Subject: Open-front power press for small press shops

We equip small press shops and want a C-frame mechanical power press, driven by a flywheel, for blanking, piercing, bending and shallow drawing of sheet. We expect to take about 40 a year.

The heaviest blanking job needs 1,300 kN over the last 3 mm of the stroke, and the heaviest draw takes 8 kJ in one blow. We need at least 30 strokes a minute. One tread on a pedal must give one stroke and no more. With a strip feed, the press must run on.

The stroke must be adjustable from 15 mm or less to at least 115 mm. Our full-stroke tools close at 370 to 410 mm. They need a table of at least 950 x 650 mm, 800 to 1,000 mm above the floor, with 330 mm clear behind the load centre. They fasten in 22 mm T-slots and have 63 mm punch shanks. Blanks 200 mm across must fall through the table. Parts that stick in the upper tool must be pushed out near the top, with 15 kN over 30 mm.

The floor space is 1.9 m wide and 2.3 m deep, under a 4.0 m ceiling. The crane lifts 10 t. Customers have 400 V three-phase at 32 A, and no compressed air. The shops are dusty and oily, and the press will be looked after by the people who run it.

We fit a closed guard to every die ourselves. Belts and gears must be covered up to 2.7 m above the floor.

We understand that you have a plate and welding shop, large and small machine tools and an assembly hall, and that you buy from foundries, forges, heat treaters, gear cutters, sheet-metal and plastics firms, and the usual catalogues.

---

**What the blow asks for**

I rate the press at 1,470 kN, 4 mm above bottom centre, which leaves 13% over the heaviest job. With a 63.5 mm throw, the force there has a lever of 23 mm about the crank. Friction at a coefficient of 0.05 adds about 13 mm. So the crank needs 1,470 kN x 36 mm = 53 kN m, and that sizes the clutch, shaft and gears.

**A frame that is open at the front**

The load pulls the C open, and the throat is the weak section. A cast-iron frame that may take about 35 MPa in tension would need nearly twice the section of a steel one. Its weight would take the press past the 10 t crane. I choose a weldment of S235.

Two plain side plates of 55 mm would see about 102 MPa at the throat's edge at 1,300 kN. Doublers of 25 mm on both faces of each plate bring that to 64 MPa, or 73 MPa at the full rating (14 direct, 59 bending). The lower corner has a radius of 110, because stress gathers there.

The throat is 377 mm deep. The bed plate stands at 720, is 65 thick and carries a 105 mm iron bolster, so the table is at 890. Blanks drop through a 228 mm hole. The cross bar lies partly under it, so the user needs a chute, which leads out through the opening in the front plate.

**Storing 8 kJ**

A flywheel on the crankshaft would save the gears. At 41.5 rpm, though, a wheel of 127 kg m² holds only 1.2 kJ. On a backshaft at 282 rpm the same wheel holds 55 kJ, and a 12% slowdown gives 12 kJ.

Belts reduce 224:1,160 and gears 19:129, together 35.2:1. A 1,460 rpm motor then gives 41.5 strokes a minute. At that rate 8 kJ a stroke takes 5.5 kW. I fit 11 kW, which leaves power for friction, the dragging brake and the run-up.

**A clutch without air**

A friction clutch could stop the slide anywhere. For the 43 kN m of the customer's own blow, four faces at 250 mm mean radius and a friction of 0.3 need about 140 kN of clamping. That calls for air, which the shops don't have, or for a hydraulic unit, which they would have to look after.

I take a rolling key: a 60 mm bar lying half in the shaft. A spring rolls it into one of three recesses in the gear's hub, so it takes hold within a third of a turn. The price is that a started stroke must finish. The closed die guards must therefore stay shut until the slide rests; whether the customer's do is still to be asked.

The pedal draws down a hook, which opens the latch that holds the key back. On the down stroke a cam pushes the hook off, and it can't catch again until the pedal has come up. With the catch screw moved 24 mm to a second hole, the cam's push no longer frees it from the hook, and the press runs on.

A counter pawl on the gear drops into a notched cap on the shaft, so the slide's weight can't drive the crank ahead of the gear. A backward start would turn the crank through this pawl, so a phase-sequence relay bars it.

**Stroke and die height**

A sleeve with 28.5 mm throw turns on an eccentric of 35 mm. Twelve dogs give seven strokes: 13, 35, 64, 90, 110, 123 and 127 mm. The 35 mm setting loads the lock hardest. The force acts 28 mm off the eccentric's axis there, which makes 42 kN m, or about 105 MPa on six feather keys if they share it.

A ball screw M100x6 in the pitman gives 60 mm of height adjustment. Its 90 mm neck, with a 14 mm oil hole, carries 237 MPa, so it is 42CrMo4. The 150 mm ball bears on a hardened tool-steel seat at about 100 MPa.

The slide runs between four 45-degree iron gibs, 610 mm long. At its lowest it still has 423 mm of guide.

**Pushing parts out**

A bar crosses the slide and meets two stop screws near the top. I design it for 20 kN. It sees 270 MPa in bending, which mild steel would not bear, so it is quenched and tempered 42CrMo4. It travels 35 mm.

**How the pieces are made at 40 a year**

- The frame's plates are cut by flame or laser and welded. The frame is stress-relieved, and then the bed, gib seats and bores are machined in one piece. The bores therefore carry stock when they are cut.
- Slide, bolster, flywheel, pitman and gear are cast from foam patterns, which suit large pieces in small numbers.
- Shafts are turned from quenched and tempered bar and ground on their seats. The key's bed is induction-hardened.
- Bearing bushes are bronze, turned from spun-cast tube.
- The latch, hook and counter pawl are laser-cut from C45, hardened where they rub, and ground to 19.5 mm, so that their play doesn't depend on rolled plate.
- Guards and starter box are thin laser-cut sheet, rolled or folded.

**What is bought**

I buy the motor (IEC 160M), five C-section belts, two 23024 roller bearings, seals, springs, brake linings, switchgear, fork joints, the hand oil pump and all standard fasteners.

**Order of assembly**

1. Weld, relieve, machine and paint the frame.
2. Build sleeve, lock ring and nut onto the crankshaft. Set to the longest stroke, the group measures 378.5 mm across and passes the 390 mm bore from the left. The bearing housings follow.
3. Fit the rear gibs, then the slide with its screw and pitman, the pitman's cap and the front gibs.
4. Add oil tubes, backshaft, pedal and latch.
5. Fit key, inner collar and the gear guard's inner covers, then gear, outer collar, end cap and counter pawl, and last pinion and brake.
6. Fit the motor, the belt guard's back, flywheel and belts, then the outer guards, bolster and starter box. Check the sense of rotation with the belts off.

**Check against the brief**

- Force: to be tested. The design figure is 1,470 kN at 4 mm. The shaft sees 80 MPa of shear in the plain 150 mm section and an estimated 165 MPa at the key's bed. That bed and the throat's corner need watching in the test. It won't show fatigue, so the life of both has to be worked out before release.
- Energy: to be tested. The flywheel gives 12 kJ in a 12% slowdown, but friction takes part of it before it reaches the tool.
- Speed: met when running on, 41.5 a minute. Single strokes come to 41.5 x 3/4 = 31 at most, because the key has to wait for the next recess. A motor pulley of 200 mm would give only 28, so it has 224 mm, though the brake absorbs a quarter more at each stroke for it. When the press runs on, the brake takes 330 N m x 4.35 rad/s = 1.4 kW, where it would take 1.0 kW with the smaller pulley and the spring at 900 N. Heavy blows slow the flywheel, so whether 30 are kept up is to be tested.
- One stroke a tread, and running on: to be tested. The cam moves the hook's ledge 22 mm, and 18 mm frees it.
- Stroke: met, 13 to 127 mm.
- Closed height: met at full stroke, 361 to 421 mm. At 13 mm stroke it is 418 to 478 mm, so low tools need packing there.
- Table: met, 1,056 x 726 mm at 890 mm, with 377 mm of throat, 22 mm slots and a 63 mm shank hole.
- Blanks: met, 228 mm hole, with a chute that is not supplied.
- Pushing out: met at strokes of 110 mm and more, and from 35 mm once longer stop screws are supplied, 20 kN over at least 30 mm, with a 20 mm pin that is not supplied. At 90 mm and less the 160 mm stop screws are too short for the lower die heights, so a second pair, 200 mm long, must come with the press; it isn't in the model yet. At 35 mm stroke and the lowest die height they reach 152 mm below the bridge, which leaves 200 - 152 = 48 mm in the 50 mm thread. They go in only while parts are pushed out, because the ratchet head can strike the front one when it is backed off. Missed at 13 mm, where the slide itself moves too little. At 13 mm, would a spring ejector in the tool do? The screws must be reset after each change of die, stroke or height.
- Space: met, 1,655 x 2,025 x 3,570 mm over guards and lifting eye, and 57 mm higher with the motor fully raised.
- Mass: to be tested. About 8 t is an estimate, so the first press must be weighed.
- Supply: met when running, at about 21 A. The run-up, a quarter longer than with a 200 mm pulley, is to be tested. The motor starts direct, at several times its running current, so the run-up must first be worked out against the 32 A fuses, and a soft starter added if they won't bear it. No air is used.
- Guards: met. A 28 mm gap round the gear's hub on the frame's side would let a hand in, so the inner covers come within 10 mm of the hub. For a gap of up to 12 mm ISO 13857 asks for 100 mm to the danger, and the teeth are about 400 mm away. The belt guard has a slot about 1.8 m above the floor. The rim behind it is smooth, so a white stroke is painted across it, which shows whether the flywheel stands. At 38 mm the slot would let fingers in beside the rim, so it is 7 mm wide. For that the standard asks for 20 mm, and the rim is 26 mm behind the sheet.
- Dust, oil and care by the users: not shown. The backshaft's bearings and the starter door are sealed, but the brake runs open beside an oiled bearing. A shield for its linings and the intervals for oiling and greasing are still to be designed and set.
- Yearly number: the processes suit 40. Cost is not worked out.

The weak spots follow from my choices. The press can't stop in mid-stroke, and the emergency stop cuts only the motor while the flywheel runs on. A magnetic coupling in the rod between pedal and hook must let go when that stop is pressed, so that the latch shuts even under a held pedal. The brake has 13 degrees of crank to stop in. With its spring at 900 N it would need an estimated 10 to 12.5, which is too close. The spring is therefore set a quarter tighter, to 1,130 N, for 8 to 10; the stop and the drum's heat are to be tested. The brake won't hold the slide at mid-stroke, so the slide must be propped for work under it. A prop must be supplied; lifting it from its holder must cut the motor and release the pedal's coupling, and the work must wait until the flywheel stands. At the middle strokes the slide rests up to 12 mm below its top. Its weight pulls with up to 650 N m at full stroke, and at rest in the 90 mm setting still with 650 x 28.5/63.5 = 292 N m, against the brake's 330. If it rests past the top, too little is left to stop it within the 13 degrees. A tighter brake spring or a balancer for the slide must be worked out for these strokes before release. Nothing gives way in an overload. A shear plate under the ball seat must, at a load still to be worked out and tested. The oil is pumped by hand and lost.

Three needs are thus missed: the model below has no pedal coupling, prop or shear plate yet. Besides the shear plate's load, the coupling's pull and wiring and the prop's length, holder and switch have to be worked out. Release waits for all three, and for the fatigue life and the brake at the middle strokes, as said above.

design.py (build123d, millimetres) builds the pieces and their assembly, and ends with product, the parts list, where each made piece names the folder of its shop programs. Part 1 of 6:

FILE: design.py
"""C-frame mechanical power press, 150 t, back-geared, with rolling key clutch and adjustable stroke."""
import math

from build123d import *


SIDES = (-1, 1)
PITCH = {4: 0.7, 5: 0.8, 6: 1, 8: 1.25, 10: 1.5, 12: 1.75, 16: 2, 20: 2.5, 24: 3}
CLEAR = {3: 3.4, 4: 4.5, 5: 5.5, 6: 6.6, 8: 9, 10: 11, 12: 13.5, 16: 17.5, 20: 22, 24: 26}
HEXAGON = {3: (5.5, 2, 2.4), 6: (10, 4, 5.2), 8: (13, 5.3, 6.8), 10: (16, 6.4, 8.4), 12: (18, 7.5, 10.8), 16: (24, 10, 14.8), 20: (30, 12.5, 18), 24: (36, 15, 21.5)}  # across flats, head, nut
CAP_HEAD = {3: 5.5, 4: 7, 5: 8.5, 6: 10, 8: 13, 10: 16, 12: 18, 16: 24}
TIGHT, SHRUNK, PIN_TIGHT = 0.1, 0.07, 0.04  # interference of large press fits, of hubs that go on warm, and of small press fits
SNUG, SLIDING, RUNNING = 0.04, 0.1, 0.2  # clearance of keyed hubs and spigots, of what is moved by hand, and of large plain bearings
OIL_PORT, OIL_PITCH, OIL_CORE, OIL_THREAD, OIL_WAY = 9.73, 0.907, 8.8, 10, 6  # G1/8
NIPPLE_D, NIPPLE_PITCH = 10, 1  # grease nipples DIN 71412
NIPPLE_CORE = NIPPLE_D - NIPPLE_PITCH
SPOT_FACE = (18, 1)  # under fittings and nipples
DRAFT = 2  # of sand castings
EDGE_BREAK = 0.3  # of edges that a hand meets; on plate and sheet it is ground by hand before painting
CENTRE_D, DRILL_POINT = 10, 140  # centre holes DIN 332; carbide drills
WASHER = {12: (24, 13, 2.5), 20: (37, 21, 3), 24: (44, 25, 4)}  # ISO 7089: outside, bore, thickness
TOMMY_D, TOMMY_DEPTH = 25, 28  # one bar fits the stroke setting and the ratchet


def polar(r, angle, centre=(0, 0)):
    return centre[0] + r * math.cos(math.radians(angle)), centre[1] + r * math.sin(math.radians(angle))


def bolt_circle(d, count, start=0):
    return [polar(d / 2, start + k * 360 / count) for k in range(count)]


# Frame; the load axis is x = y = 0
PLATE_IN, PLATE_T, WALL_T = 305, 55, 25
PLATE_OUT = PLATE_IN + PLATE_T
CHEEK_IN, CHEEK_OUT = PLATE_IN - WALL_T, PLATE_OUT + WALL_T
FRAME_FRONT, FRAME_BACK, FRAME_TOP = -250, 1170, 2797
SHOULDER_Y, SHOULDER_Z = 950, 2550
CHEEK_FRONT, CHEEK_LOW = -274, 2199
GIB_Y, GIB_LOW, GIB_L = 128, 1511, 610
GIB_TOP = GIB_LOW + GIB_L
THROAT, THROAT_TOP, HAUNCH_Y = 377, 1343, 205
THROAT_FILLET, BED_NOTCH = 110, (240, 5)  # the lower corner, dressed smooth; where the bed plate's notches and welds end, and their room beside the doublers
SEAT_SUNK, SEAT_ROOM = 3, 10  # the seats of all four bearing housings are faced with their bores
DOUBLER_BACK, DOUBLER_LOW, DOUBLER_TOP = 585, 498, 1740
CROWN_BACK, CROWN_KNEE = 330, 2280
FOOT_IN, FOOT_OUT, FOOT_L, FOOT_T = 295, 512, 318, 45
FOOT_YS = (FRAME_FRONT - WALL_T + FOOT_L / 2, FRAME_BACK - FOOT_L / 2)
ANCHOR_X, ANCHOR_D = 445, 33  # M30 foundation bolts
FOOT_GUSSET_H = 140
KNEE_Z, WAIST_X, OPENING_TOP, REAR_TOP = 212, 429, 417, 732
GUSSET_OUT, GUSSET_NOSE, GUSSET_YS = 523, 25, (15, 270)
RIB_T, RIB_YS = 40, (-170, 130, 310)
TIE_H, CROWN_TIE, BACK_TIE, BASE_TIE = 500, (345, 1760), (1120, 1700), (1120, 230)
DECK_LEFT, DECK_Y, DECK_W = -470, 570, 300
CROSS_BAR_D, CROSS_BAR = 65, (-125, 230)
BOSS_D, BOSS_L, BOSS_THREAD = 70, 65, 34
LIFT_HOLE_D, LIFT_HOLE = 70, (480, 2620)

# Table
TABLE_W, TABLE_D, TABLE_Z, BED_Z = 1056, 726, 890, 720
BOLSTER_T, SCRAP_HOLE = 105, 240
BED_T = TABLE_Z - BOLSTER_T - BED_Z
BED_HOLE, SLOT_ANGLE, TABLE_EDGE = 228, 29, 2
T_SLOT = (22, 38, 16, 42)  # T-slot 22 DIN 650: throat, room, its height, floor
BOLSTER_FIX_X, BOLSTER_THREAD = 425, 50
BOLSTER_BOLTS = [(sx * BOLSTER_FIX_X, sy * 150) for sx in SIDES for sy in SIDES]
BOLSTER_DOWEL, BOLSTER_DOWELS = (20, 100), [(s * BOLSTER_FIX_X, s * 90) for s in SIDES]  # diameter, length
BOLSTER_EYE_X = 200
BED_SIDE_HOLE_Y = 290

# Crankshaft and stroke setting
CRANK_Z, JOURNAL_D, JOURNAL_PLAY = 2495, 152, 0.25  # 0.15 of the play is left once the bush is pressed in
CRANK_THROW, SLEEVE_THROW = 35, 28.5  # seven strokes from 13 to 127; at those between, the slide rests up to 12 off its top
ECCENTRIC_Z = CRANK_Z + CRANK_THROW
PIN_Z = ECCENTRIC_Z + SLEEVE_THROW
ECCENTRIC_D, WEB_D, SLEEVE_D, STROKE_THREAD, STROKE_PITCH, SHOULDER_FILLET = 235, 290, 320, 230, 4, 12
STROKE_ROOT = STROKE_THREAD - 6
RING_D, SLEEVE_HALF, SLEEVE_FLANGE = 350, 102, 62
SLEEVE_PLAY = 0.35  # 0.27 of it is left once the cap has crushed the liners
DOGS, DOG_W, DOG_H, DOG_SLOT, DOG_D = 12, 30, 11, 12, RING_D - 4
LOCK_RING_L, STROKE_NUT_L, RELEASE = 74, 55, 12
STROKE_NUT_X = SLEEVE_HALF + LOCK_RING_L
NUT_SCREW, NUT_SCREW_ANGLES = (10, 20), (65, 335)  # brass-tipped set screws lock the stroke nut
HOUSING_D, HOUSING_FLANGE, HOUSING_T = 390, 470, 35
HOUSING_SCREWS, HOUSING_JACKS = (bolt_circle(430, *pattern) for pattern in ((8, 22.5), (2, 0)))
HOUSING_OUT, MAIN_OIL_X, MAIN_OIL_STEP = CHEEK_OUT + HOUSING_T, CHEEK_OUT + 18, 95
BUSH_D, BUSH_FLANGE, BUSH_T, END_FLOAT = 180, 230, 8, 0.2
BUSH_GROOVE, BUSH_FLUTE = (8, 2), (63, 1.5, 14)  # oil groove round a bush: width, depth; flutes along it: cutter, depth, end behind the flange
BUSH_PIN, BUSH_PIN_SUNK, BUSH_PIN_AT = (8, 20), 2, (0, -(BUSH_D + BUSH_FLANGE) / 4)  # a spring pin through the flange keeps the bush from turning
SHOULDER_X = CHEEK_IN - BUSH_T - END_FLOAT
SEAT_D, DRUM_BORE = 150, 140  # the crankshaft's ends in the clutch and in the brake drum
BIG_KEY, HUB_KEY, SHAFT_KEY, FLY_KEY = (36, 20, 56, 12), (36, 20, 180, 12), (28, 16, 110, 10), (28, 16, 180, 10)  # DIN 6885: width, height, length, depth in the shaft
FEATHER_KEY, FEATHER_CORNER = (45, 25, 56, 15), 4  # the lock ring's keys have square ends, and bear along their whole length; their seats' corners
FEATHER_X, FEATHER_ANGLES = 142, range(0, 360, 60)

# Pitman and ball joint
PITMAN_W, BIG_END_R, LINER_D = 200, 225, 345
LUG_Y, LUG_LOW, LUG_HIGH, LUG_FILLET, LUG_SPOT_FACE = 276, 45, 88, 8, (48, 2)
CAP_BOLT_Y, CAP_BOLT_X = 243, 50
CAP_BOLTS = [(sy * CAP_BOLT_Y, sx * CAP_BOLT_X) for sy in SIDES for sx in SIDES]
CAP_DOWEL = (16, 50)  # diameter, length; one between each pair of bolts, reamed through the bolted cap into the pitman
CAP_EYES = [(s * 205, 26) for s in SIDES]
LINER_BACK = LINER_D + 0.08  # each half is 0.13 longer than its seat, so the cap's bolts crush both tight
LINER_GROOVE, LINER_POCKET = (10, 2), (160, 3)  # oil groove: width, depth; oil pockets: length, bevel
LINER_DOWEL, DOWEL_IN_LINER = (8, 5, 20), 8  # spring pin ISO 8752: diameter, bore, length
DOWEL_FLOOR = LINER_D / 2 + LINER_DOWEL[2] - DOWEL_IN_LINER + 2
NECK_Y, NECK_L, NECK_BLEND, NOSE_D, NOSE_EDGE, PITMAN_L = 98, 389, 150, 185, 2, 415
SCREW_D, SCREW_PITCH, SCREW_IN, ADJUSTMENT = 100, 6, 200, 60
SCREW_RELIEF = 2 * SCREW_PITCH
SCREW_WAY, SCREW_FUNNEL = 14, 18  # oil from the big end runs down the screw to the ball
PAD_D, PAD_DROP, PAD_SPIGOT = 45, 352, (16, 8)
LOCK_PLATE, LOCK_PLATE_GAP, LOCK_SCREW_X = (200, 52, 20), 1, 75
SCREW_NUT_D, SCREW_NUT_H, SCREW_NUT_HOLE = 168, 62, 18
BALL_Z, BALL_D, BALL_NECK = 1830, 150, 90
CUP_D, CUP_FLOOR, CUP_H, SPLIT_LOW, SPLIT_H = 190, 105, 95, 5, 45
WELL_D, CUP_GROOVE = 32, (12, 1.5)  # oil well and grooves under the ball
SPLIT_GAP, SPLIT_THREAD = 10, 17  # the gap is as wide as the end mill that parts the ring
TAKE_UP_D, TAKE_UP_PITCH, TAKE_UP_H, JAM_D, JAM_H = 200, 4, 95, 245, 22
TAKE_UP_BORE, TAKE_UP_NECK, SPANNER_HOLE, JAM_NOTCHES, JAM_NOTCH = 142, (192, 17), 10, 6, (18, 8, 4.5)
WINDOW_W, SILL_Z, SILL_CORNER = 304, 1935, 12
TAKE_UP_Z = BALL_Z + SPLIT_LOW + SPLIT_H
SOCKET_THREAD, SOCKET_RELIEF = SILL_Z - TAKE_UP_Z + 2, 2 * TAKE_UP_PITCH
SPLIT_SCREWS = bolt_circle(170, 4, 45)
RATCHET_Z, RATCHET_H, RATCHET_D, RATCHET_W, RATCHET_L = 1997, 66, 170, 110, 218
WHEEL_D, WHEEL_SLOTS, WHEEL_SLOT, TOOTH_ROOT = 120, 12, (14, 8), 1
PAWL_D, PAWL_L, PAWL_STEM, PAWL_LIFT, PAWL_SPRING_L, PAWL_SPRING_BORE = 24, 50, 16, 14, 45, 22
PAWL_PIN, PAWL_PIN_SUNK, PAWL_GRIP, PAWL_HANDLE = (5, 30), 11, 30, 22
CROSS_PIN = (8, 50)  # spring pin: the pawl's handle, and the pin of the key's arm
BAR_SOCKET_X, BAR_SOCKET_L = 34, 100  # in the ratchet head, beside the pawl
PAWL_Z, PAWL_Y = RATCHET_Z + RATCHET_H / 2, WHEEL_SLOT[1] - WHEEL_D / 2

# Slide, gibs and knockout
SLIDE_Z, SLIDE_HALF, WAY_X, WAY_Y = 1438, 176, 222, 53
FLANGE_W, FLANGE_T, SLIDE_NECK, WAY_LOW = 572, 44, 330, 60
GUIDE_X, GUIDE_Y, GIB_GAP, GIB_PLAY = 226, 50, 4, 0.1
GIB_BOLT_X, GIB_ZS = 258, [GIB_LOW + 56 + k * 166 for k in range(4)]
SIDE_SCREWS = [(y, z) for y in (-80, 110) for z in GIB_ZS]
GIB_OIL, GIB_EYE, GIB_HOLE = (232, 107), (280, 90), 28
GIB_FEED, GIB_GROOVE, GIB_ZIGZAG, GIB_LEGS = 75, (6, 1.5), 20, 6  # oil hole from the end; groove: width, depth
SLIDE_CORE, SLIDE_WALL, SLIDE_EYE_X = (75, 150, 135, 255), 38, 187  # rooms in the back: from and to across, from and to up
SHANK_D, SHANK_L = 63, 105  # punch shank 63
DIE_BOLTS = [(sx * 250, sy * 80) for sx in SIDES for sy in SIDES]  # M20, for upper dies that are too heavy for the shank
CLAMP_R, CLAMP_H, CLAMP_Z, CLAMP_STUD_X, CLAMP_CORNER = 92, 112, 65, 68, 12
CLAMP_NIP, CLAMP_PLAY, CLAMP_THREAD = 1, 1, 42
KNOCK_Z, KNOCK_BAR, KNOCK_LIFT, KNOCK_PIN_Y = 1564, (20, 410, 45), 35, GIB_Y + 5
BRIDGE, BRIDGE_Z, BRIDGE_OFF, BRIDGE_THREAD = (794, 50, 30), 1680, WASHER[12][2], 26
BRIDGE_SCREW_XS = [s * x for s in SIDES for x in (PLATE_IN + PLATE_T / 2, PLATE_OUT + WALL_T / 2)]
STOP_Y, STOP_BOSS_D, STOP_SCREW_L, STOP_SCREW_TOP = -182, 45, 160, 1805  # drawn backed off; for the lowest settings the nut locks it from below; the bridges let it strip with 20 kN
STOP_FLAT = -GIB_Y - BRIDGE_OFF - BRIDGE[2] - STOP_Y
KNOCK_PLAY, KNOCK_EDGE, REAR_BRIDGE_W = 0.5, 2, 40

# Brake
DRUM_D, DRUM_X, DRUM_W, DRUM_RIM, DRUM_HUB = 376, -532, 86, 19, 222
DRUM_HUB_IN, DRUM_WEB, DRUM_SCREW_X, DRUM_SCREW_L = -HOUSING_OUT - 4, (46, 66), -505, 35
DRUM_CAP_D, DRUM_CAP_T = 170, 10
CRANK_NOSE, DRUM_KEY = DRUM_X + DRUM_CAP_T + 1, (36, 20, 90, 12)
DRUM_KEY_X = (CRANK_NOSE + DRUM_HUB_IN) / 2
BRAKE_TILT, SHOE_R, SHOE_W, LINING_T = 29, 230, 80, 6
SHOE_X = -CHEEK_OUT - BOSS_L - SHOE_W / 2
ANCHOR_R, EYE_R, PIVOT_D = 293, 38, 24
BRAKE_PIVOT = polar(ANCHOR_R, 90 + BRAKE_TILT, (0, CRANK_Z))
TIE_ROD_R, SHOE_LUG, SHOE_LUG_W, LUG_SPOT, EYE_ROOM = 279, (14, 44, 310), 64, (52, 2), 2
LUG_SEAT = SHOE_LUG[1] - LUG_SPOT[1]
BRAKE_SPRING_L, BRAKE_TUBE, BRAKE_TUBE_L = 63.5, (27, 17), 145  # set to 1130 N and 330 N m: it has only to stop the crank at the top
BRAKE_SETTING = (-9.5, 50)  # the nut's way from the spring's shortest length, 1990 N, until it is off the rod
STAR_D, STAR_H, STAR_T, STAR_HUB, STAR_ARM, STAR_TURN = 104, 40, 18, 36, 20, 15

# Clutch and pedal, all but the pedal's pad and slot
KEY_D, KEY_FILLET, ARM_PIN_D, CROSS_PIN_OFF = 60, 5, CROSS_PIN[0], 8
KEY_CREST = 87  # the waist's radius about the shaft; it leaves 207 degrees of round back, so the bed lies right behind the sleeve's push
KEY_ROLLS = (-11, 40)  # from rest; within 12 to either side the key clears the gear, which leaves the brake 13 degrees of the crank
ARM_X, ARM_W, ARM_T, ARM_R, ARM_PIN_R, POST_R, POST_ANGLE = PLATE_OUT + BOSS_L, 20, 25, 190, 145, 130, 80
HORN_RS, HORN_FILLET = (38, 62), 5  # the arm's two horns end the key's roll on the crankshaft's journal
SEAR_LAND = 3  # beyond it the arm's end and the latch's nose fall back at 45 degrees: a latch that shuts on the freed arm rolls the key on, and can't hold it
COLLAR_X, COLLAR_T, COLLAR_D, COLLAR_L, COLLAR_PULLERS = 468, 45, 250, 58, bolt_circle(200, 2, 90)
COLLAR_CONE, COLLAR_MOUTH = 30, 0.5  # the inner collar stops on a cone, which leaves no notch in the shaft
CAM_D, CAM_THROW = 300, 20  # the inner collar's flange is the cam that knocks the trip hook off
KEY_SPRING_X = (ARM_X + ARM_W + COLLAR_X) / 2
GEAR_PLAY = 0.35  # 0.2 of it is left once the bushes are pressed in and the collars on
HUB_BORE, HUB_SLEEVE_L, SLEEVE_BORE, RECESSES, RECESS_D = 280, 200, 184, 3, KEY_D + RUNNING
HUB_KEY_ANGLES = [(k + 0.5) * 360 / RECESSES for k in range(RECESSES)]
GEAR_BUSH_X = COLLAR_X + COLLAR_T + END_FLOAT
HUB_SLEEVE_X = GEAR_BUSH_X + COLLAR_L
OUTER_X = HUB_SLEEVE_X + HUB_SLEEVE_L
CRANK_END = OUTER_X + COLLAR_L + END_FLOAT
OUTER_COLLAR_X = CRANK_END - COLLAR_L + 1
END_CAP_D, END_CAP_T, END_SCREWS = 310, 19.5, bolt_circle(70, 3, 60)
NOTCH_R, NOTCH_PLAY = 143, 1  # a notch in the end cap for each recess; the counter pawl drops in as the key takes hold, and keeps the crank from running ahead
COUNTER_TURN, COUNTER_PIVOT, COUNTER_EYE_D, COUNTER_LIFT = 360 / RECESSES, (150, 100), 44, 8  # the pawl's notch; its pivot in the frame of that notch
COUNTER_SPRING, COUNTER_ANCHORS, COUNTER_SPRING_UP = (14, 10.8), ((182, 60), (182, -55)), 31  # anchors on the pawl and on the hub; the spring's height over the hub
HUB_ANCHOR_L, HUB_ANCHOR_IN = 60, 19
KEY_BED_X, CRANK_KEY_X = ARM_X - END_FLOAT, CRANK_END - COLLAR_L / 2  # only the outer collar has a key, beyond the torque; the inner one is shrunk on
GEAR_BUSH_XS, GREASE_R, GREASE_ANGLES = (GEAR_BUSH_X, OUTER_X), 180, (-20, 20)
LEVER_X, LEVER_T, LEVER_H = PLATE_OUT + BOSS_L, 20, 40
LEVER_MID = LEVER_X + LEVER_T / 2
FACED_T, EYE_FLAT = 19.5, 80  # the levers' plate is faced to this: 0.75 of play on a pivot screw, 0.8 in a fork; the pedal lever only on a flat at each eye
LATCH_PIVOT, LATCH_BITE, LATCH_SWING, TAIL_Z, TAIL_TOP = (165, 2250), 30, 9, 2265, 2295
LATCH_STOP = (420, TAIL_TOP + PIVOT_D / 2)
ROD_Y, ROD_D, ROD_EDGE, ROD_CRANK, SPRING_ROD_Y = 460, 20, 1.5, (1080, 10, 100), 360  # the pull rod's crank: height, angle, radius of the bends
CATCH, CATCH_SHIFT = (16, 58, 12, 18), 24  # catch screw: pin, its reach, thread, its length; in the latch's rear hole the press runs on
CATCH_HEXAGON, CATCH_RELIEF = (24, 10), (9.4, 3)  # an open spanner takes it from behind, between latch and hook
HOOK_MID, HOOK_Z, HOOK_BITE, HOOK_GAP, HOOK_W, HOOK_NOSE, FINGER = 485, 1940, 10, 4, 32, (65, 5), (-65, 90)  # nose: height, lean; finger: its ends from the crank's axis
BRACKET, BRACKET_T, BRACKET_ZS, BRACKET_BOLT = (150, 210, 75), 12, (400, 1770), (85, 45)  # angle 150 x 75 x 12
GUIDE_D, GUIDE_PITCH = ROD_D + 1.5, ROD_Y - SPRING_ROD_Y
BRACKETS = [(y + GUIDE_PITCH / 2, z) for y, z in zip((ROD_Y, SPRING_ROD_Y), BRACKET_ZS)]
BRACKET_BOLTS = [(y + s * BRACKET_BOLT[0], z + BRACKET_BOLT[1]) for y, z in BRACKETS for s in SIDES]
PEDAL_PIVOT, PEDAL_TIP, PEDAL_SWING, PEDAL_EYE_Z = (950, 260), -395, 5.8, 285  # the rod's eye swings evenly about the pivot's height
PEDAL_PAD, PEDAL_PAD_Y = (130, 135, 8), -352
TRIP_SPRING, PEDAL_SPRING_L = (30, 22), 330  # at rest 380 N lift the pedal and 240 N shut the latch; the pedal takes 175 N
PEDAL_LOCK_AT, LOCK_BLOCK, PLUNGER = (480, -195), (30, 80, 50), (20, 1.5, 33, 12, 12)  # index plunger: thread, pitch, its length, pin, travel
FORK_L, FORK_THREAD = 80, 30  # fork head DIN 71752 20 x 40

# Gears and backshaft
MODULE, GEAR_TEETH, PINION_TEETH, PRESSURE_ANGLE, BACKLASH, HOB_CORNER = 10, 129, 19, 20, 0.4, 2
GEAR_X, GEAR_W, GEAR_RIM_D, GEAR_WEB, GEAR_HUB_D = 555, 120, 1180, 32, 440
GEAR_HOLES, GEAR_HOLE_D = bolt_circle(820, 4, 20), 160
GEAR_CENTRES, BACK_DROP = MODULE * (GEAR_TEETH + PINION_TEETH) / 2, 210
MESH_ANGLE = -math.degrees(math.asin(BACK_DROP / GEAR_CENTRES))
BACK = polar(GEAR_CENTRES, MESH_ANGLE, (0, CRANK_Z))
BACK_D, BACK_END_D, BACK_FILLET, HUB_X, PINION_W = 130, 100, 4, 550, 130
BEARING_X, BEARING, SEAL = 455, (120, 180, 46), (130, 160, 12)  # 23024
CARTRIDGE_D, CARTRIDGE_FLANGE, CARTRIDGE_T, BARREL_D, BARREL_END, COVER_T = 200, 310, 25, 240, 511, 18
CARTRIDGE_SCREWS, COVER_SCREWS = bolt_circle(276, 6), bolt_circle(210, 6)
SEAL_XS = (BEARING_X - 20, BARREL_END + 14)
LOCATING_RING = (BEARING[1] - RUNNING, 168, 4)  # two fix the bearing at the pinion; the other one floats
PLATE_SCREWS, PLATE_THREAD = bolt_circle(50, 2, 90), 28
KEY_PAIR, KEYWAY_CORNER = (0, 180), 0.6  # two keys in the pinion and two in the flywheel
PINION_PULLERS, FLY_PULLERS, PULLER_D, PULLER_THREAD = bolt_circle(132, 2, 90), bolt_circle(170, 2, 90), 16, 32  # threads for drawing hubs and collars off
PINION_PLATE_D, PINION_PLATE_T, COUNTERSINK = 150, 12, 2.24 * 12  # for ISO 10642 M12

# Flywheel, belts and motor
FLYWHEEL_D, PULLEY_D = 1160, 224  # pitch diameters
RIM_X, RIM_W, RIM_BORE, FLY_WEB, FLY_HUB_D, FLY_HUB_L = 590, 160, 960, 40, 190, 205
FLY_PLATE_D, FLY_PLATE_T = 230, 15
BARRING_SQUARE = (19.2, 0.5)  # square drive 20, ISO 1174, and its corners: the press is barred over through the guard's centre hole
SLING_HOLES, SLING_HOLE_D = bolt_circle(600, 4), 120
BELT_W, BELT_H, BELT_BACK = 19, 14, 4.2  # section C: width at the pitch line, height, and height over that line
BELT_TOP, GROOVE_DEPTH, GROOVE_ANGLES = 5.7, 20, {PULLEY_D: 34, FLYWHEEL_D: 38}  # grooves C, ISO 4183
BELT_XS = [RIM_X + 17 + k * 25.5 for k in range(5)]
MOTOR_X, MOTOR_Y, MOTOR_BASE = -550, 675, 3185
MOTOR_H, MOTOR_D, MOTOR_L, MOTOR_SHAFT, MOTOR_FOOT_T = 160, 314, 505, (42, 110), 20  # IEC 160M
MOTOR_Z = MOTOR_BASE + MOTOR_H
MOTOR_FEET = [(x, sy * 127) for x in (108, 318) for sy in SIDES]
BELT_CENTRES = math.dist(BACK, (MOTOR_Y, MOTOR_Z))
BELT_LEAN = math.degrees(math.atan2(BACK[0] - MOTOR_Y, MOTOR_Z - BACK[1]))
PLATFORM, PLATFORM_X, PLATFORM_Z = (408, 470, 20), -336, 3094
STUDS, STUD_L = [(sx * 162, sy * 200) for sx in SIDES for sy in SIDES], 160
STAND_T, STAND_XS = 30, (-455, -275)
MOTOR_TRAVEL = (-39, 57)  # down to fit the belts, and up to tighten them

# Guards
SHEET = 2
BELT_GUARD_X, BELT_GUARD_W, BELT_GUARD = -778, 203, (620, 123, 1135)  # radii and their distance
GUARD_BACK_T = 3  # a flat plate on three stays
PEEP_D, SIGHT_R, SIGHT_ARC, SIGHT_W = 240, 515, 48, 7  # centre hole, and the slot over the flywheel's smooth rim, where a painted white stroke shows whether it turns
STAY_W, STAY_T, STAY_BEND, STAY_BOLT = 50, 10, 12, 42
STAY_TIP, STAY_SAG, STAY_PLAY = 20, 0.5, 1  # beyond the last bolt; under a curved band; in a cover's notch
BELT_SCREW_XS, LOW_STAY_ANGLES, HIGH_STAY_RISE = (-745, -600), (223, 303), 235
GEAR_GUARD_X, GEAR_GUARD_W, GEAR_GUARD = 535, 165, (695, 150, GEAR_CENTRES)
HUB_HOLE_D, COVER_HOLE_D, HAT_L, LEDGE_W, LEDGE_T = 496, GEAR_HUB_D + 20, 175, 30, 8
COVER_EDGE, REACH_HEIGHT, SHAFT_HOLE = 17, 2700, BACK_D + 8  # above that height, ISO 13857 asks for no guard
COVER_BOLTS = [polar(GEAR_GUARD[0] - COVER_EDGE, 180 + k * 27.7) for k in range(-3, 4)]
GEAR_STAY_ANGLES, GEAR_STAY_RS, GEAR_STAY_XS = (30, -69, 135), (275, 325), (560, 640)
GEAR_STAY_R = GEAR_GUARD[0] - SHEET - STAY_SAG - STAY_T / 2
GEAR_STAY_BOLTS = [polar(r, a, (0, CRANK_Z)) for a in GEAR_STAY_ANGLES for r in GEAR_STAY_RS]

# Starter box
BOX_W, BOX_H, BOX_D, DOOR_D, BOX_AT = 412, 226, 115, 20, (8, 368)
BOX_T, BOX_BEND, CORNER_GAP, DOOR_GAP, PANEL_HOLE = 1.5, 1.5, 0.2, 1, 22.3
NUT_HOLE, WELD_NUT, DOOR_SEAL = 8, (11, 5, 0.75), (5, 3.5)  # DIN 929 M6: across flats, height, pilot; the foam's width and thickness
CASE_W, CASE_H, CASE_D = BOX_W - 2 * (BOX_T + DOOR_GAP), BOX_H - 2 * (BOX_T + DOOR_GAP), BOX_D - 4
STOP_AT, START_AT, LOCK_AT = (-150, 58), (-2, -11), (-139, -21)
KNOB_STUD, KEEPER_DROP, ISOLATOR_AT = 10, 4, (-5, 35)
HINGE_D, HINGE_YS, DOOR_SWING = 10, (-65, 65), 115
HINGE_X, HINGE_Z = (CASE_W + HINGE_D) / 2, BOX_D - DOOR_D - math.sqrt((HINGE_D / 2) ** 2 - (HINGE_D / 2 - BOX_T - DOOR_GAP) ** 2)
SWITCH, SWITCH_HOLES, SWITCH_PIN, SWITCH_TIP, SWITCH_TAB = (27.8, 15.9, 10.3), [(-11.1, 5.15), (11.1, -5.15)], 6.3, 28, (4.8, 0.5, 8)  # door switch with V3 fixing, pressed
SWITCH_TRAVEL = 3  # the shut door presses the plunger in so far
SWITCH_Y, SWITCH_COMMON, SWITCH_CONTACTS = 42, -9, (-1.5, 4.5)
BOX_SCREWS = [(su * 100, sv * 92) for su in SIDES for sv in SIDES]
END_STOP, TERMINALS, FUSE, BREAKER, CONTACTOR = (9, 44, 28, 34), (32, 48, 39, 49), (36, 85, 51, 75), (45, 89, 56, 84), (45, 85, 68, 95)  # width, height, depth at the shoulders and in all
TERMINAL_PITCH, MODULE_PITCH, POWER_PITCH, CONTROL_PITCH, TOGGLE = 8, 18, 14, 9, (10, 8)  # of the poles; a toggle's thickness and height
PHASE_RELAY, RELAY_PITCH = (18, 80, 49, 61), 5.5  # phase-sequence relay, one module wide
RAIL_ROW, RAIL_ENDS = (END_STOP, PHASE_RELAY, TERMINALS, FUSE, BREAKER, CONTACTOR, END_STOP, TERMINALS, END_STOP), (-45, 195)
RAIL_XS = [RAIL_ENDS[0] + 4 + sum(unit[0] for unit in RAIL_ROW[:k]) + RAIL_ROW[k][0] / 2 for k in range(len(RAIL_ROW))]
RAIL_SCREWS, EARTH_AT, DOOR_STUD = [(RAIL_ENDS[0] + 10, 0), (RAIL_ENDS[1] - 20, 0)], (-50, 90), (50, -92)
GLANDS, GLAND_D, GLAND_PITCH, GLAND_H, GLAND_THREAD, GLAND_WAY = ((RAIL_XS[2], -75), (RAIL_XS[-2], 75)), 25, 1.5, 30, 9, 50

# Oil tubes and cables, their ways
CABLE_D, TUBE_D, CLIP_W, CLIP_T, CLIP_REACH, MOUNT_H = 11.4, 6, 12, 1.5, 9, 4.5
ROOF_TIES, ROOF_TIE_Z, FLOOR_TIE, DOOR_TIES, DOOR_TIE_Y = (130, -25, -130), 82, (-85, 62), (125, 35, -70), -70  # tie mounts in the starter box
FITTING_H, FITTING_THREAD = 20, 7
MANIFOLD, MANIFOLD_Z, MANIFOLD_LOW, MANIFOLD_SCREW_X, GALLERY = (190, 25, 45), 2050, 10, 80, 16
OUTLET_XS = [25 * k for k in range(-3, 4)]
PUMP_AT, PUMP_SCREW_Y, PUMP_SCREW_Z = (820, 1150), 52, 40
FEED_D, FEED_HOLE = 22, (CROWN_TIE[0] + WALL_T + MANIFOLD[1] / 2, MANIFOLD_Z + GALLERY)
# Clips: the screw's depth and height, and the turn of the line from upright
CLIP_PITCH, CLIP_OFFSET = 280, CABLE_D / 2 + CLIP_REACH
MAINS_Z, LEAD_Z = (BOX_AT[1] + v for _, v in GLANDS)
MAINS_ENTRY = (40 - PLATE_IN, MAINS_Z)
MOTOR_CLIPS = [*((930, 2650 - k * CLIP_PITCH, 0) for k in range(8)), *((660 - k * CLIP_PITCH, LEAD_Z + CLIP_OFFSET, 90) for k in range(3))]
MAINS_CLIPS = [(1020 - k * CLIP_PITCH, MAINS_Z + CLIP_OFFSET, 90) for k in range(4)]
FEED_CLIPS = [*((660, z, 0) for z in (1220, 1550, 1880)), (520, 2080, 90)]
MAIN_CLIP, PITMAN_CLIP, GIB_CLIP, CHEEK_CLIP = (375, 2620, 0), (430, 2750, 0), (150, 2265, 90), (60, 2760, 90)
MOTOR_PLATE_CLIP, PLATFORM_CLIP, DECK_CLIP = (-100, -179), (-175, 10), (-395, 275)  # across and back, on their plates


CUT = Mode.SUBTRACT
UP, DOWN, LEFT, RIGHT, FRONT, REAR = (0, 0, 1), (0, 0, -1), (-1, 0, 0), (1, 0, 0), (0, -1, 0), (0, 1, 0)
FLIP = Rot(0, 180, 0)


def at(x, y, z, way=UP):
    """A place whose z axis points that way; across the press, its x is the product's y, or minus y if it points left, and its y is up."""
    return Plane((x, y, z), x_dir=(0, way[0], 0) if way[0] else (-way[1] or 1, 0, 0), z_dir=way).location


def spots(face, points):
    return [face * Pos(*p) for p in points]


def radial(r, z, angles):
    """Places on a cylinder about z that look outward."""
    return [Rot(0, 0, a) * at(r, 0, z, RIGHT) for a in angles]


def outline(points):
    """A polygon; a third number rounds that corner."""
    with BuildSketch(mode=Mode.PRIVATE) as sketch:
        with BuildLine():
            Polyline(*[p[:2] for p in points], close=True)
        make_face()
        for u, v, r in (p for p in points if len(p) > 2):
            fillet(sketch.vertices().sort_by_distance((u, v, 0))[0], r)
    return sketch.sketch


def both_halves(points):
    return [*points, *[(-p[0], *p[1:]) for p in reversed(points)]]


def slab(sketch, z0, z1, place=Location(), mode=Mode.ADD):
    """A sketch or polygon, extruded from z0 to z1 of a place."""
    face = place * Pos(0, 0, z0) * (outline(sketch) if isinstance(sketch, list) else sketch)
    extrude(face, amount=z1 - z0, dir=place.z_axis.direction, mode=mode)


def disc(d, z0, z1, centre=(0, 0), mode=Mode.ADD):
    with Locations((*centre, (z0 + z1) / 2)):
        Cylinder(d / 2, abs(z1 - z0), mode=mode)


def block(xs, ys, zs, mode=Mode.ADD):
    with Locations(tuple(sum(span) / 2 for span in (xs, ys, zs))):
        Box(*(abs(b - a) for a, b in (xs, ys, zs)), mode=mode)


def turned(points, mode=Mode.ADD, centre=(0, 0)):
    """A section of (radius, z), revolved about an upright axis."""
    revolve(Pos(centre) * (Plane.XZ * outline(points)), Axis(centre, UP), mode=mode)


def ring(outer, bore, z0, z1, edge=1, mouth=None):
    """A turned ring with broken edges; mouth is the bore's own chamfer."""
    a, b, mouth = bore / 2, outer / 2, mouth or edge
    turned([(a, z0 + mouth), (a + mouth, z0), (b - edge, z0), (b, z0 + edge), (b, z1 - edge), (b - edge, z1), (a + mouth, z1), (a, z1 - mouth)])


def break_edges(plate):
    """All round both faces of a cut plate."""
    levels = plate.edges().group_by(Axis.Z)
    chamfer([*levels[0], *levels[-1]], EDGE_BREAK)


def lead_in(places, d, size):
    """A chamfer at the mouth of a bore."""
    with Locations(*places):
        Cone(d / 2, d / 2 + size, size, align=(Align.CENTER, Align.CENTER, Align.MAX), mode=CUT)


def centre_hole(places, d=CENTRE_D):
    with Locations(*places):
        Cone(0, d / 2, d / 2 / math.tan(math.radians(30)), align=(Align.CENTER, Align.CENTER, Align.MAX), mode=CUT)


def drill(places, d, depth):
    with Locations(*places):
        Cylinder(d / 2, depth, align=(Align.CENTER, Align.CENTER, Align.MAX), mode=CUT)


def tap(places, d, depth):
    """Blind threads, drilled three pitches deeper."""
    drill(places, d, depth)
    drill(places, d - PITCH[d], depth + 3 * PITCH[d])


def counterbore(places, d, depth):
    drill(places, CLEAR[d], depth)
    drill(places, CAP_HEAD[d] + 2, d + 1)


def oil_port(places, sunk=SPOT_FACE[1], d=OIL_PORT, core=OIL_CORE):
    """G1/8, under a spot face if it is sunk."""
    if sunk:
        drill(places, SPOT_FACE[0], sunk)
    drill(places, d, sunk + OIL_THREAD)
    drill(places, core, sunk + OIL_THREAD + 4)


def grease_port(places):
    oil_port(places, 0, NIPPLE_D, NIPPLE_CORE)


def oil_groove(bore, outer, z, angle):
    """A groove round a bush's bore, and the hole that feeds it."""
    wide, deep = BUSH_GROOVE
    disc(bore + 2 * deep, z - wide / 2, z + wide / 2, mode=CUT)
    drill(radial(outer, z, [angle]), OIL_WAY, outer)


def keyseat(key, place):
    """A key's seat in a shaft; the place lies on the shaft and looks outward."""
    with BuildSketch(mode=Mode.PRIVATE) as seat:
        if key == FEATHER_KEY:
            RectangleRounded(key[0], key[2] + 2 * FEATHER_CORNER, FEATHER_CORNER)
        else:
            SlotOverall(key[2], key[0], rotation=90)
    slab(seat.sketch, -key[3], 1, place, CUT)


def seat_at(r, z, angle, throw=0):
    """A key's place on a shaft, or on its eccentric."""
    return Pos(0, throw) * radial(r, z, [angle])[0]


def keyway_top(key, bore):
    return bore / 2 + key[1] - key[3] + 0.4


def keyways(key, bore, z0, z1, angles, play=0, corner=0):
    top, half, rounded = keyway_top(key, bore), (key[0] + play) / 2, (corner,) if corner else ()
    for angle in angles:
        slab([(0, -half), (top, -half, *rounded), (top, half, *rounded), (0, half)], z0, z1, Rot(0, 0, angle), CUT)


def flank_angle(big, small, apart):
    return math.degrees(math.asin((big - small) / apart))


def teardrop(big, small, apart, inset=0):
    """Two circles, the small one up the y axis, and their tangents."""
    a, big, small = flank_angle(big, small, apart), big - inset, small - inset
    low, high = [polar(big, t) for t in (180 - a, 270, a)], [polar(small, t, (0, apart)) for t in (a, 90, 180 - a)]
    with BuildSketch(mode=Mode.PRIVATE) as sketch:
        with BuildLine():
            ThreePointArc(*low)
            Line(low[2], high[0])
            ThreePointArc(*high)
            Line(high[2], low[0])
        make_face()
    return sketch.sketch


def gear_outline(teeth):
    """Involute teeth with the root that the hob leaves, one of them on the x axis."""
    pitch, angle, deep, step = MODULE * teeth / 2, math.radians(PRESSURE_ANGLE), 1.25 * MODULE - HOB_CORNER, 360 / teeth
    base, tip, thick = pitch * math.cos(angle), pitch + MODULE, (math.pi * MODULE / 2 - BACKLASH) / 2

    def on_flank(r):
        return r, math.degrees(thick / pitch + math.tan(angle) - angle - math.sqrt((r / base) ** 2 - 1) + math.acos(base / r))

    def on_root(slope):
        rolled = deep / math.tan(slope)
        x, y = pitch - deep - HOB_CORNER * math.sin(slope), rolled + HOB_CORNER * math.cos(slope)
        return math.hypot(x, y), math.degrees((thick + deep * math.tan(angle) + HOB_CORNER / math.cos(angle) + rolled) / pitch - math.atan2(y, x))

    root = [on_root(math.radians(slope)) for slope in (90, 70, 50, 35, 25, PRESSURE_ANGLE)]
    flank = [on_flank(root[-1][0] + (tip - root[-1][0]) * (k / 4) ** 1.5) for k in range(5)]
    (floor, foot), (_, land) = root[0], flank[-1]
    with BuildSketch(mode=Mode.PRIVATE) as sketch:
        tooth = [*(Edge.make_spline([Vector(polar(r, s * a)) for r, a in curve]) for curve in (root, flank) for s in SIDES),
                 Edge.make_three_point_arc(*(polar(tip, a) for a in (-land, 0, land))), Edge.make_three_point_arc(*(polar(floor, a) for a in (foot, step / 2, step - foot)))]
        add(Face(Wire.combine([edge.rotate(Axis.Z, k * step) for k in range(teeth) for edge in tooth], 1e-5)[0]))
    return sketch.sketch


# ---- Frame: one weldment, stress-relieved, then milled and line-bored. Side pieces lie flat: x is depth, y is height.

NOSE = [(CHEEK_FRONT, FRAME_TOP), (CHEEK_FRONT, CHEEK_LOW), (-GIB_Y, GIB_TOP)]
GAP = [(HAUNCH_Y, GIB_LOW), (THROAT, THROAT_TOP, 50), (THROAT, BED_Z, THROAT_FILLET), (FRAME_FRONT, BED_Z)]
BELT_FLANK = flank_angle(*BELT_GUARD)
BELT_STAY_R = BELT_GUARD[0] - SHEET - STAY_T / 2
# The stays in the belt guard's own plane: x points along each one's foot
LOW_STAYS = [Rot(0, 0, a) * Pos(BELT_STAY_R - STAY_SAG, 0) for a in LOW_STAY_ANGLES]
HIGH_STAY = Rot(0, 0, -BELT_FLANK) * Pos(-BELT_STAY_R, HIGH_STAY_RISE)
BELT_PLANE = Pos(*BACK) * Rot(0, 0, BELT_LEAN)
*LOW_STAY_BOLTS, HIGH_STAY_BOLT = [tuple((BELT_PLANE * stay * Pos(STAY_BOLT, 0)).position)[:2] for stay in (*LOW_STAYS, HIGH_STAY)]


def behind_box(points):
    return [(BOX_AT[0] - u, BOX_AT[1] + v) for u, v in points]


def on_face(side, thickness, points):
    return [at(u, v, thickness * (side > 0), (0, 0, side)) for u, v, *_ in points]


def side_plate(plate, side):
    slab([(FRAME_FRONT, FOOT_T), (FRAME_BACK, FOOT_T), (FRAME_BACK, SHOULDER_Z), (SHOULDER_Y, FRAME_TOP), *NOSE, (-GIB_Y, GIB_LOW), *GAP], 0, PLATE_T)
    break_edges(plate)
    disc(HOUSING_D, 0, PLATE_T, (0, CRANK_Z), CUT)
    disc(CARTRIDGE_D, 0, PLATE_T, BACK, CUT)
    disc(LIFT_HOLE_D, 0, PLATE_T, LIFT_HOLE, CUT)
    drill(on_face(side, PLATE_T, SIDE_SCREWS), 20, PLATE_T)
    tap(on_face(side, PLATE_T, [(BACK[0] + u, BACK[1] + v) for u, v in CARTRIDGE_SCREWS]), 16, 30)
    drill(on_face(side, PLATE_T, [BACK]), CARTRIDGE_FLANGE + SEAT_ROOM, SEAT_SUNK)
    tap([at(-GIB_Y, BRIDGE_Z, PLATE_T / 2, LEFT)], 12, BRIDGE_THREAD)


def make_left_side_plate():
    with BuildPart() as plate:
        side_plate(plate, -1)
        tap(on_face(-1, PLATE_T, LOW_STAY_BOLTS), 12, 24)
        tap(on_face(-1, PLATE_T, behind_box(BOX_SCREWS)), 8, 18)
        tap(on_face(-1, PLATE_T, behind_box([*RAIL_SCREWS, EARTH_AT])), 6, 14)
        drill(on_face(-1, PLATE_T, behind_box(GLANDS)), GLAND_WAY, PLATE_T)
        tap(on_face(1, PLATE_T, [*MOTOR_CLIPS, *MAINS_CLIPS, MAIN_CLIP]), 6, 14)
    return plate.part


def make_right_side_plate():
    with BuildPart() as plate:
        side_plate(plate, 1)
        disc(FEED_D, 0, PLATE_T, FEED_HOLE, CUT)
        tap(on_face(1, PLATE_T, BRACKET_BOLTS), 12, 24)
        tap(on_face(1, PLATE_T, [*FEED_CLIPS, *((PUMP_AT[0] + s * PUMP_SCREW_Y, PUMP_AT[1] + PUMP_SCREW_Z) for s in SIDES)]), 6, 14)
        tap(on_face(-1, PLATE_T, [MAIN_CLIP, PITMAN_CLIP]), 6, 14)
    return plate.part


def make_throat_doubler():
    with BuildPart() as plate:
        slab([(FRAME_FRONT, DOUBLER_LOW), (DOUBLER_BACK, DOUBLER_LOW), (DOUBLER_BACK, DOUBLER_TOP), (HAUNCH_Y, DOUBLER_TOP), *GAP], 0, WALL_T)
        break_edges(plate)
    return plate.part


def crown_doubler(skirt):
    slab([(HAUNCH_Y, GIB_TOP), (CROWN_BACK, CROWN_KNEE), (CROWN_BACK, FRAME_TOP), *NOSE, *skirt], 0, WALL_T)
    disc(HOUSING_D, 0, WALL_T, (0, CRANK_Z), CUT)


def outer_cheek(plate, side):
    crown_doubler([(-GIB_Y, GIB_LOW), (HAUNCH_Y, GIB_LOW)])
    break_edges(plate)
    drill(on_face(side, WALL_T, SIDE_SCREWS), CLEAR[20], WALL_T)
    drill(on_face(side, WALL_T, [(u, CRANK_Z + v) for u, v in HOUSING_SCREWS]), 16, WALL_T)
    drill(on_face(side, WALL_T, [(0, CRANK_Z)]), HOUSING_FLANGE + SEAT_ROOM, SEAT_SUNK)
    tap([at(-GIB_Y, BRIDGE_Z, WALL_T / 2, LEFT)], 12, BRIDGE_THREAD)


def make_inner_cheek():
    with BuildPart() as plate:
        crown_doubler([])
        break_edges(plate)
        drill(on_face(1, WALL_T, [GIB_CLIP, CHEEK_CLIP]), 6, WALL_T)
    return plate.part


def make_left_cheek():
    with BuildPart() as plate:
        outer_cheek(plate, -1)
        disc(12, 0, WALL_T, HIGH_STAY_BOLT, CUT)
    return plate.part


def make_right_cheek():
    with BuildPart() as plate:
        outer_cheek(plate, 1)
        drill(on_face(1, WALL_T, GEAR_STAY_BOLTS), 12, WALL_T)
        disc(BOSS_D + 1, 0, WALL_T, LATCH_PIVOT, CUT)  # the latch's boss is welded in
    return plate.part


def make_front_plate():
    reach, swing = PEDAL_PIVOT[0] - FRAME_FRONT + WALL_T, math.radians(PEDAL_SWING)
    slot_low = PEDAL_PIVOT[1] - reach * math.tan(swing) - LEVER_H / 2 / math.cos(swing)
    with BuildPart() as plate:
        slab(both_halves([(PLATE_IN, OPENING_TOP), (PLATE_IN, FOOT_T), (FOOT_OUT, FOOT_T), (FOOT_OUT, KNEE_Z), (WAIST_X, DOUBLER_LOW), (GUSSET_OUT, BED_Z - GUSSET_NOSE), (GUSSET_OUT, BED_Z)]), 0, WALL_T)
        break_edges(plate)
        block((LEVER_X - 2, LEVER_X + LEVER_T + 2), (slot_low, PEDAL_PIVOT[1] + LEVER_H / 2), (0, WALL_T), CUT)  # its ends stop the pedal
    return plate.part


def make_rear_gusset():
    with BuildPart() as gusset:
        slab([(0, FOOT_T), (FOOT_OUT - PLATE_OUT, FOOT_T), (FOOT_OUT - PLATE_OUT, KNEE_Z), (3, REAR_TOP), (0, REAR_TOP)], -WALL_T / 2, WALL_T / 2)
        break_edges(gusset)
    return gusset.part


def make_foot():
    with BuildPart() as foot:
        block((FOOT_IN - ANCHOR_X, FOOT_OUT - ANCHOR_X), (-FOOT_L / 2, FOOT_L / 2), (0, FOOT_T))
        break_edges(foot)
        disc(ANCHOR_D, 0, FOOT_T, mode=CUT)
    return foot.part


def make_foot_gusset():
    with BuildPart() as gusset:
        slab([(0, 0), (FOOT_OUT - PLATE_OUT, 0), (FOOT_OUT - PLATE_OUT, 5), (5, FOOT_GUSSET_H), (0, FOOT_GUSSET_H)], -WALL_T / 2, WALL_T / 2)
        break_edges(gusset)
    return gusset.part


def make_table_gusset():
    wide, high = GUSSET_OUT - CHEEK_OUT, BED_Z - DOUBLER_LOW
    with BuildPart() as gusset:
        slab([(0, 0), (0, -high), (12, -high), (wide, -GUSSET_NOSE), (wide, 0)], -WALL_T / 2, WALL_T / 2)
        break_edges(gusset)
    return gusset.part


def make_bed_rib():
    with BuildPart() as rib:
        block((-CHEEK_IN, CHEEK_IN), (0, BED_Z - DOUBLER_LOW), (0, RIB_T))
    return rib.part


def make_bed_plate():
    with BuildPart() as bed:
        block((-TABLE_W / 2, TABLE_W / 2), (-TABLE_D / 2, TABLE_D / 2), (0, BED_T))
        disc(SCRAP_HOLE, 0, BED_T, mode=CUT)
        for s in SIDES:  # the throat's corners pass here
            block((s * (CHEEK_IN - BED_NOTCH[1]), s * (CHEEK_OUT + BED_NOTCH[1])), (BED_NOTCH[0], TABLE_D / 2), (0, BED_T), CUT)
        fillet(bed.edges().filter_by(Axis.Z).filter_by_position(Axis.Y, BED_NOTCH[0] - 1, BED_NOTCH[0] + 1), 15)
        break_edges(bed)
        tap([at(s * TABLE_W / 2, e * BED_SIDE_HOLE_Y, BED_T / 2, (s, 0, 0)) for s in SIDES for e in SIDES], 12, 24)
        drill(spots(Pos(0, 0, BED_T), BOLSTER_BOLTS), CLEAR[24], BED_T)
        drill(spots(Pos(0, 0, BED_T), BOLSTER_DOWELS), BOLSTER_DOWEL[0], BED_T)
    return bed.part


def make_tie_plate():
    with BuildPart() as tie:
        block((-PLATE_IN, PLATE_IN), (0, TIE_H), (0, WALL_T))
        break_edges(tie)
    return tie.part

MAINS_PORT = (-MAINS_ENTRY[0], MAINS_ENTRY[1] - BASE_TIE[1])


def make_base_tie():
    with BuildPart() as tie:
        block((-PLATE_IN, PLATE_IN), (0, TIE_H), (0, WALL_T))
        break_edges(tie)
        disc(GLAND_D, 0, WALL_T, MAINS_PORT, CUT)  # M25x1.5, for the supply's gland
    return tie.part


def make_crown_tie():
    with BuildPart() as tie:
        block((-PLATE_IN, PLATE_IN), (0, TIE_H), (0, WALL_T))
        break_edges(tie)
        tap([Pos(s * MANIFOLD_SCREW_X, MANIFOLD_Z - CROWN_TIE[1], WALL_T) for s in SIDES], 6, 14)
    return tie.part


def make_deck_plate():
    with BuildPart() as deck:
        block((DECK_LEFT, PLATE_OUT - 15), (0, DECK_W), (0, WALL_T))
        break_edges(deck)
        disc(6, 0, WALL_T, DECK_CLIP, CUT)
    return deck.part


def make_cross_bar():
    with BuildPart() as bar:
        disc(CROSS_BAR_D, -PLATE_IN, PLATE_IN)
    return bar.part


def make_guide_block():
    with BuildPart() as guide:
        block((GUIDE_X - GIB_BOLT_X, PLATE_IN - GIB_BOLT_X), (-GUIDE_Y, GUIDE_Y), (0, GIB_L))
        drill([at(0, -GUIDE_Y, z - GIB_LOW, FRONT) for z in GIB_ZS], 24, 2 * GUIDE_Y)
    return guide.part


def make_pivot_boss():
    with BuildPart() as boss:
        disc(BOSS_D, 0, BOSS_L)
        chamfer(boss.edges().sort_by(Axis.Z)[-1], 2)
        tap([Pos(0, 0, BOSS_L)], 20, BOSS_THREAD)
    return boss.part


def make_lock_block():
    (thick, long, high), front = LOCK_BLOCK, FRAME_FRONT - PEDAL_LOCK_AT[1]
    with BuildPart() as lug:
        block((front, front + long), (-high / 2, high / 2), (-thick, 0))
        disc(PLUNGER[0], -thick, 0, mode=CUT)  # M20x1.5, for the plunger that locks the pedal
    return lug.part


def t_slot():
    throat, room, high, floor = T_SLOT
    return both_halves([(room / 2, -floor), (room / 2, high - floor), (throat / 2, high - floor), (throat / 2, -1), (throat / 2 + 1, 0)])


def make_bolster():
    with BuildPart() as bolster:
        block((-TABLE_W / 2, TABLE_W / 2), (-TABLE_D / 2, TABLE_D / 2), (-BOLSTER_T, 0))
        chamfer(bolster.edges().group_by(Axis.Z)[-1], TABLE_EDGE)
        disc(BED_HOLE, -BOLSTER_T, 0, mode=CUT)
        for s in SIDES:
            slab(t_slot(), -TABLE_W, TABLE_W, Rot(0, 0, s * SLOT_ANGLE) * at(0, 0, 0, RIGHT), CUT)
        tap([at(*p, -BOLSTER_T, DOWN) for p in BOLSTER_BOLTS], 24, BOLSTER_THREAD)
        drill([at(*p, -BOLSTER_T, DOWN) for p in BOLSTER_DOWELS], BOLSTER_DOWEL[0], BOLSTER_DOWEL[1] - BED_T)
        tap([at(s * BOLSTER_EYE_X, TABLE_D / 2, -BOLSTER_T / 2, REAR) for s in SIDES], 24, BOLSTER_THREAD)  # for eye bolts
    return bolster.part


# ---- Crankshaft and stroke setting: z runs along the shaft, y is up at top centre

def collar_cone(r):
    """From the journal down to that radius, measured from the inner collar's face."""
    journal = (JOURNAL_D - JOURNAL_PLAY) / 2
    return [(journal, 0), (r, (journal - r) / math.tan(math.radians(COLLAR_CONE)))]


def crank_end(side, stock=0):
    """Journal and seat, from the shoulder outward; stock is left for grinding. Only the inner collar's length of the seat is tight."""
    journal, tight, shoulder = (JOURNAL_D - JOURNAL_PLAY) / 2, (SEAT_D + SHRUNK) / 2, side * SHOULDER_X
    if side > 0:
        seat, tip = (SEAT_D - SNUG) / 2, CRANK_END
        step = [*((r + stock, COLLAR_X + z) for r, z in collar_cone(tight)), (tight + stock, HUB_SLEEVE_X), (seat + stock, HUB_SLEEVE_X + 5)]
    else:
        seat, tip = (DRUM_BORE - SNUG) / 2, CRANK_NOSE
        step = [(journal + stock, DRUM_HUB_IN + 1 + stock), (journal - 1, DRUM_HUB_IN), (seat + stock, DRUM_HUB_IN, 1.6)]
    return [(journal + SHOULDER_FILLET + 0.5, shoulder), (journal + stock, shoulder, SHOULDER_FILLET), *step, (seat + stock, tip - side * (2 + stock)), (seat - 2, tip)]


def eccentric_section():
    web, seat, thread, flank = WEB_D / 2, (ECCENTRIC_D - SLIDING) / 2, STROKE_THREAD / 2, -SLEEVE_HALF - SLEEVE_FLANGE
    root, start = STROKE_ROOT / 2, STROKE_NUT_X + 2 * STROKE_PITCH
    return [(web - 2, -SHOULDER_X), (web, 2 - SHOULDER_X), (web, flank), (seat, flank, 1.6), (seat, STROKE_NUT_X - 1), (seat - 1, STROKE_NUT_X),
            (root, STROKE_NUT_X, 1.6), (root, start, 1.6), (thread, start), (thread, SHOULDER_X - 3), (root, SHOULDER_X)]


NUT_WAY = (STROKE_ROOT / 2, SHOULDER_X + SHOULDER_FILLET)  # the right fillet runs out where the stroke nut passes over it
# Keyseats: the key, its radius and place along the shaft, its angle, and the eccentric's throw
CRANK_KEYS = [(BIG_KEY, SEAT_D / 2, CRANK_KEY_X, 180), *((FEATHER_KEY, ECCENTRIC_D / 2, FEATHER_X, a, CRANK_THROW) for a in FEATHER_ANGLES), (DRUM_KEY, DRUM_BORE / 2, DRUM_KEY_X, 90)]
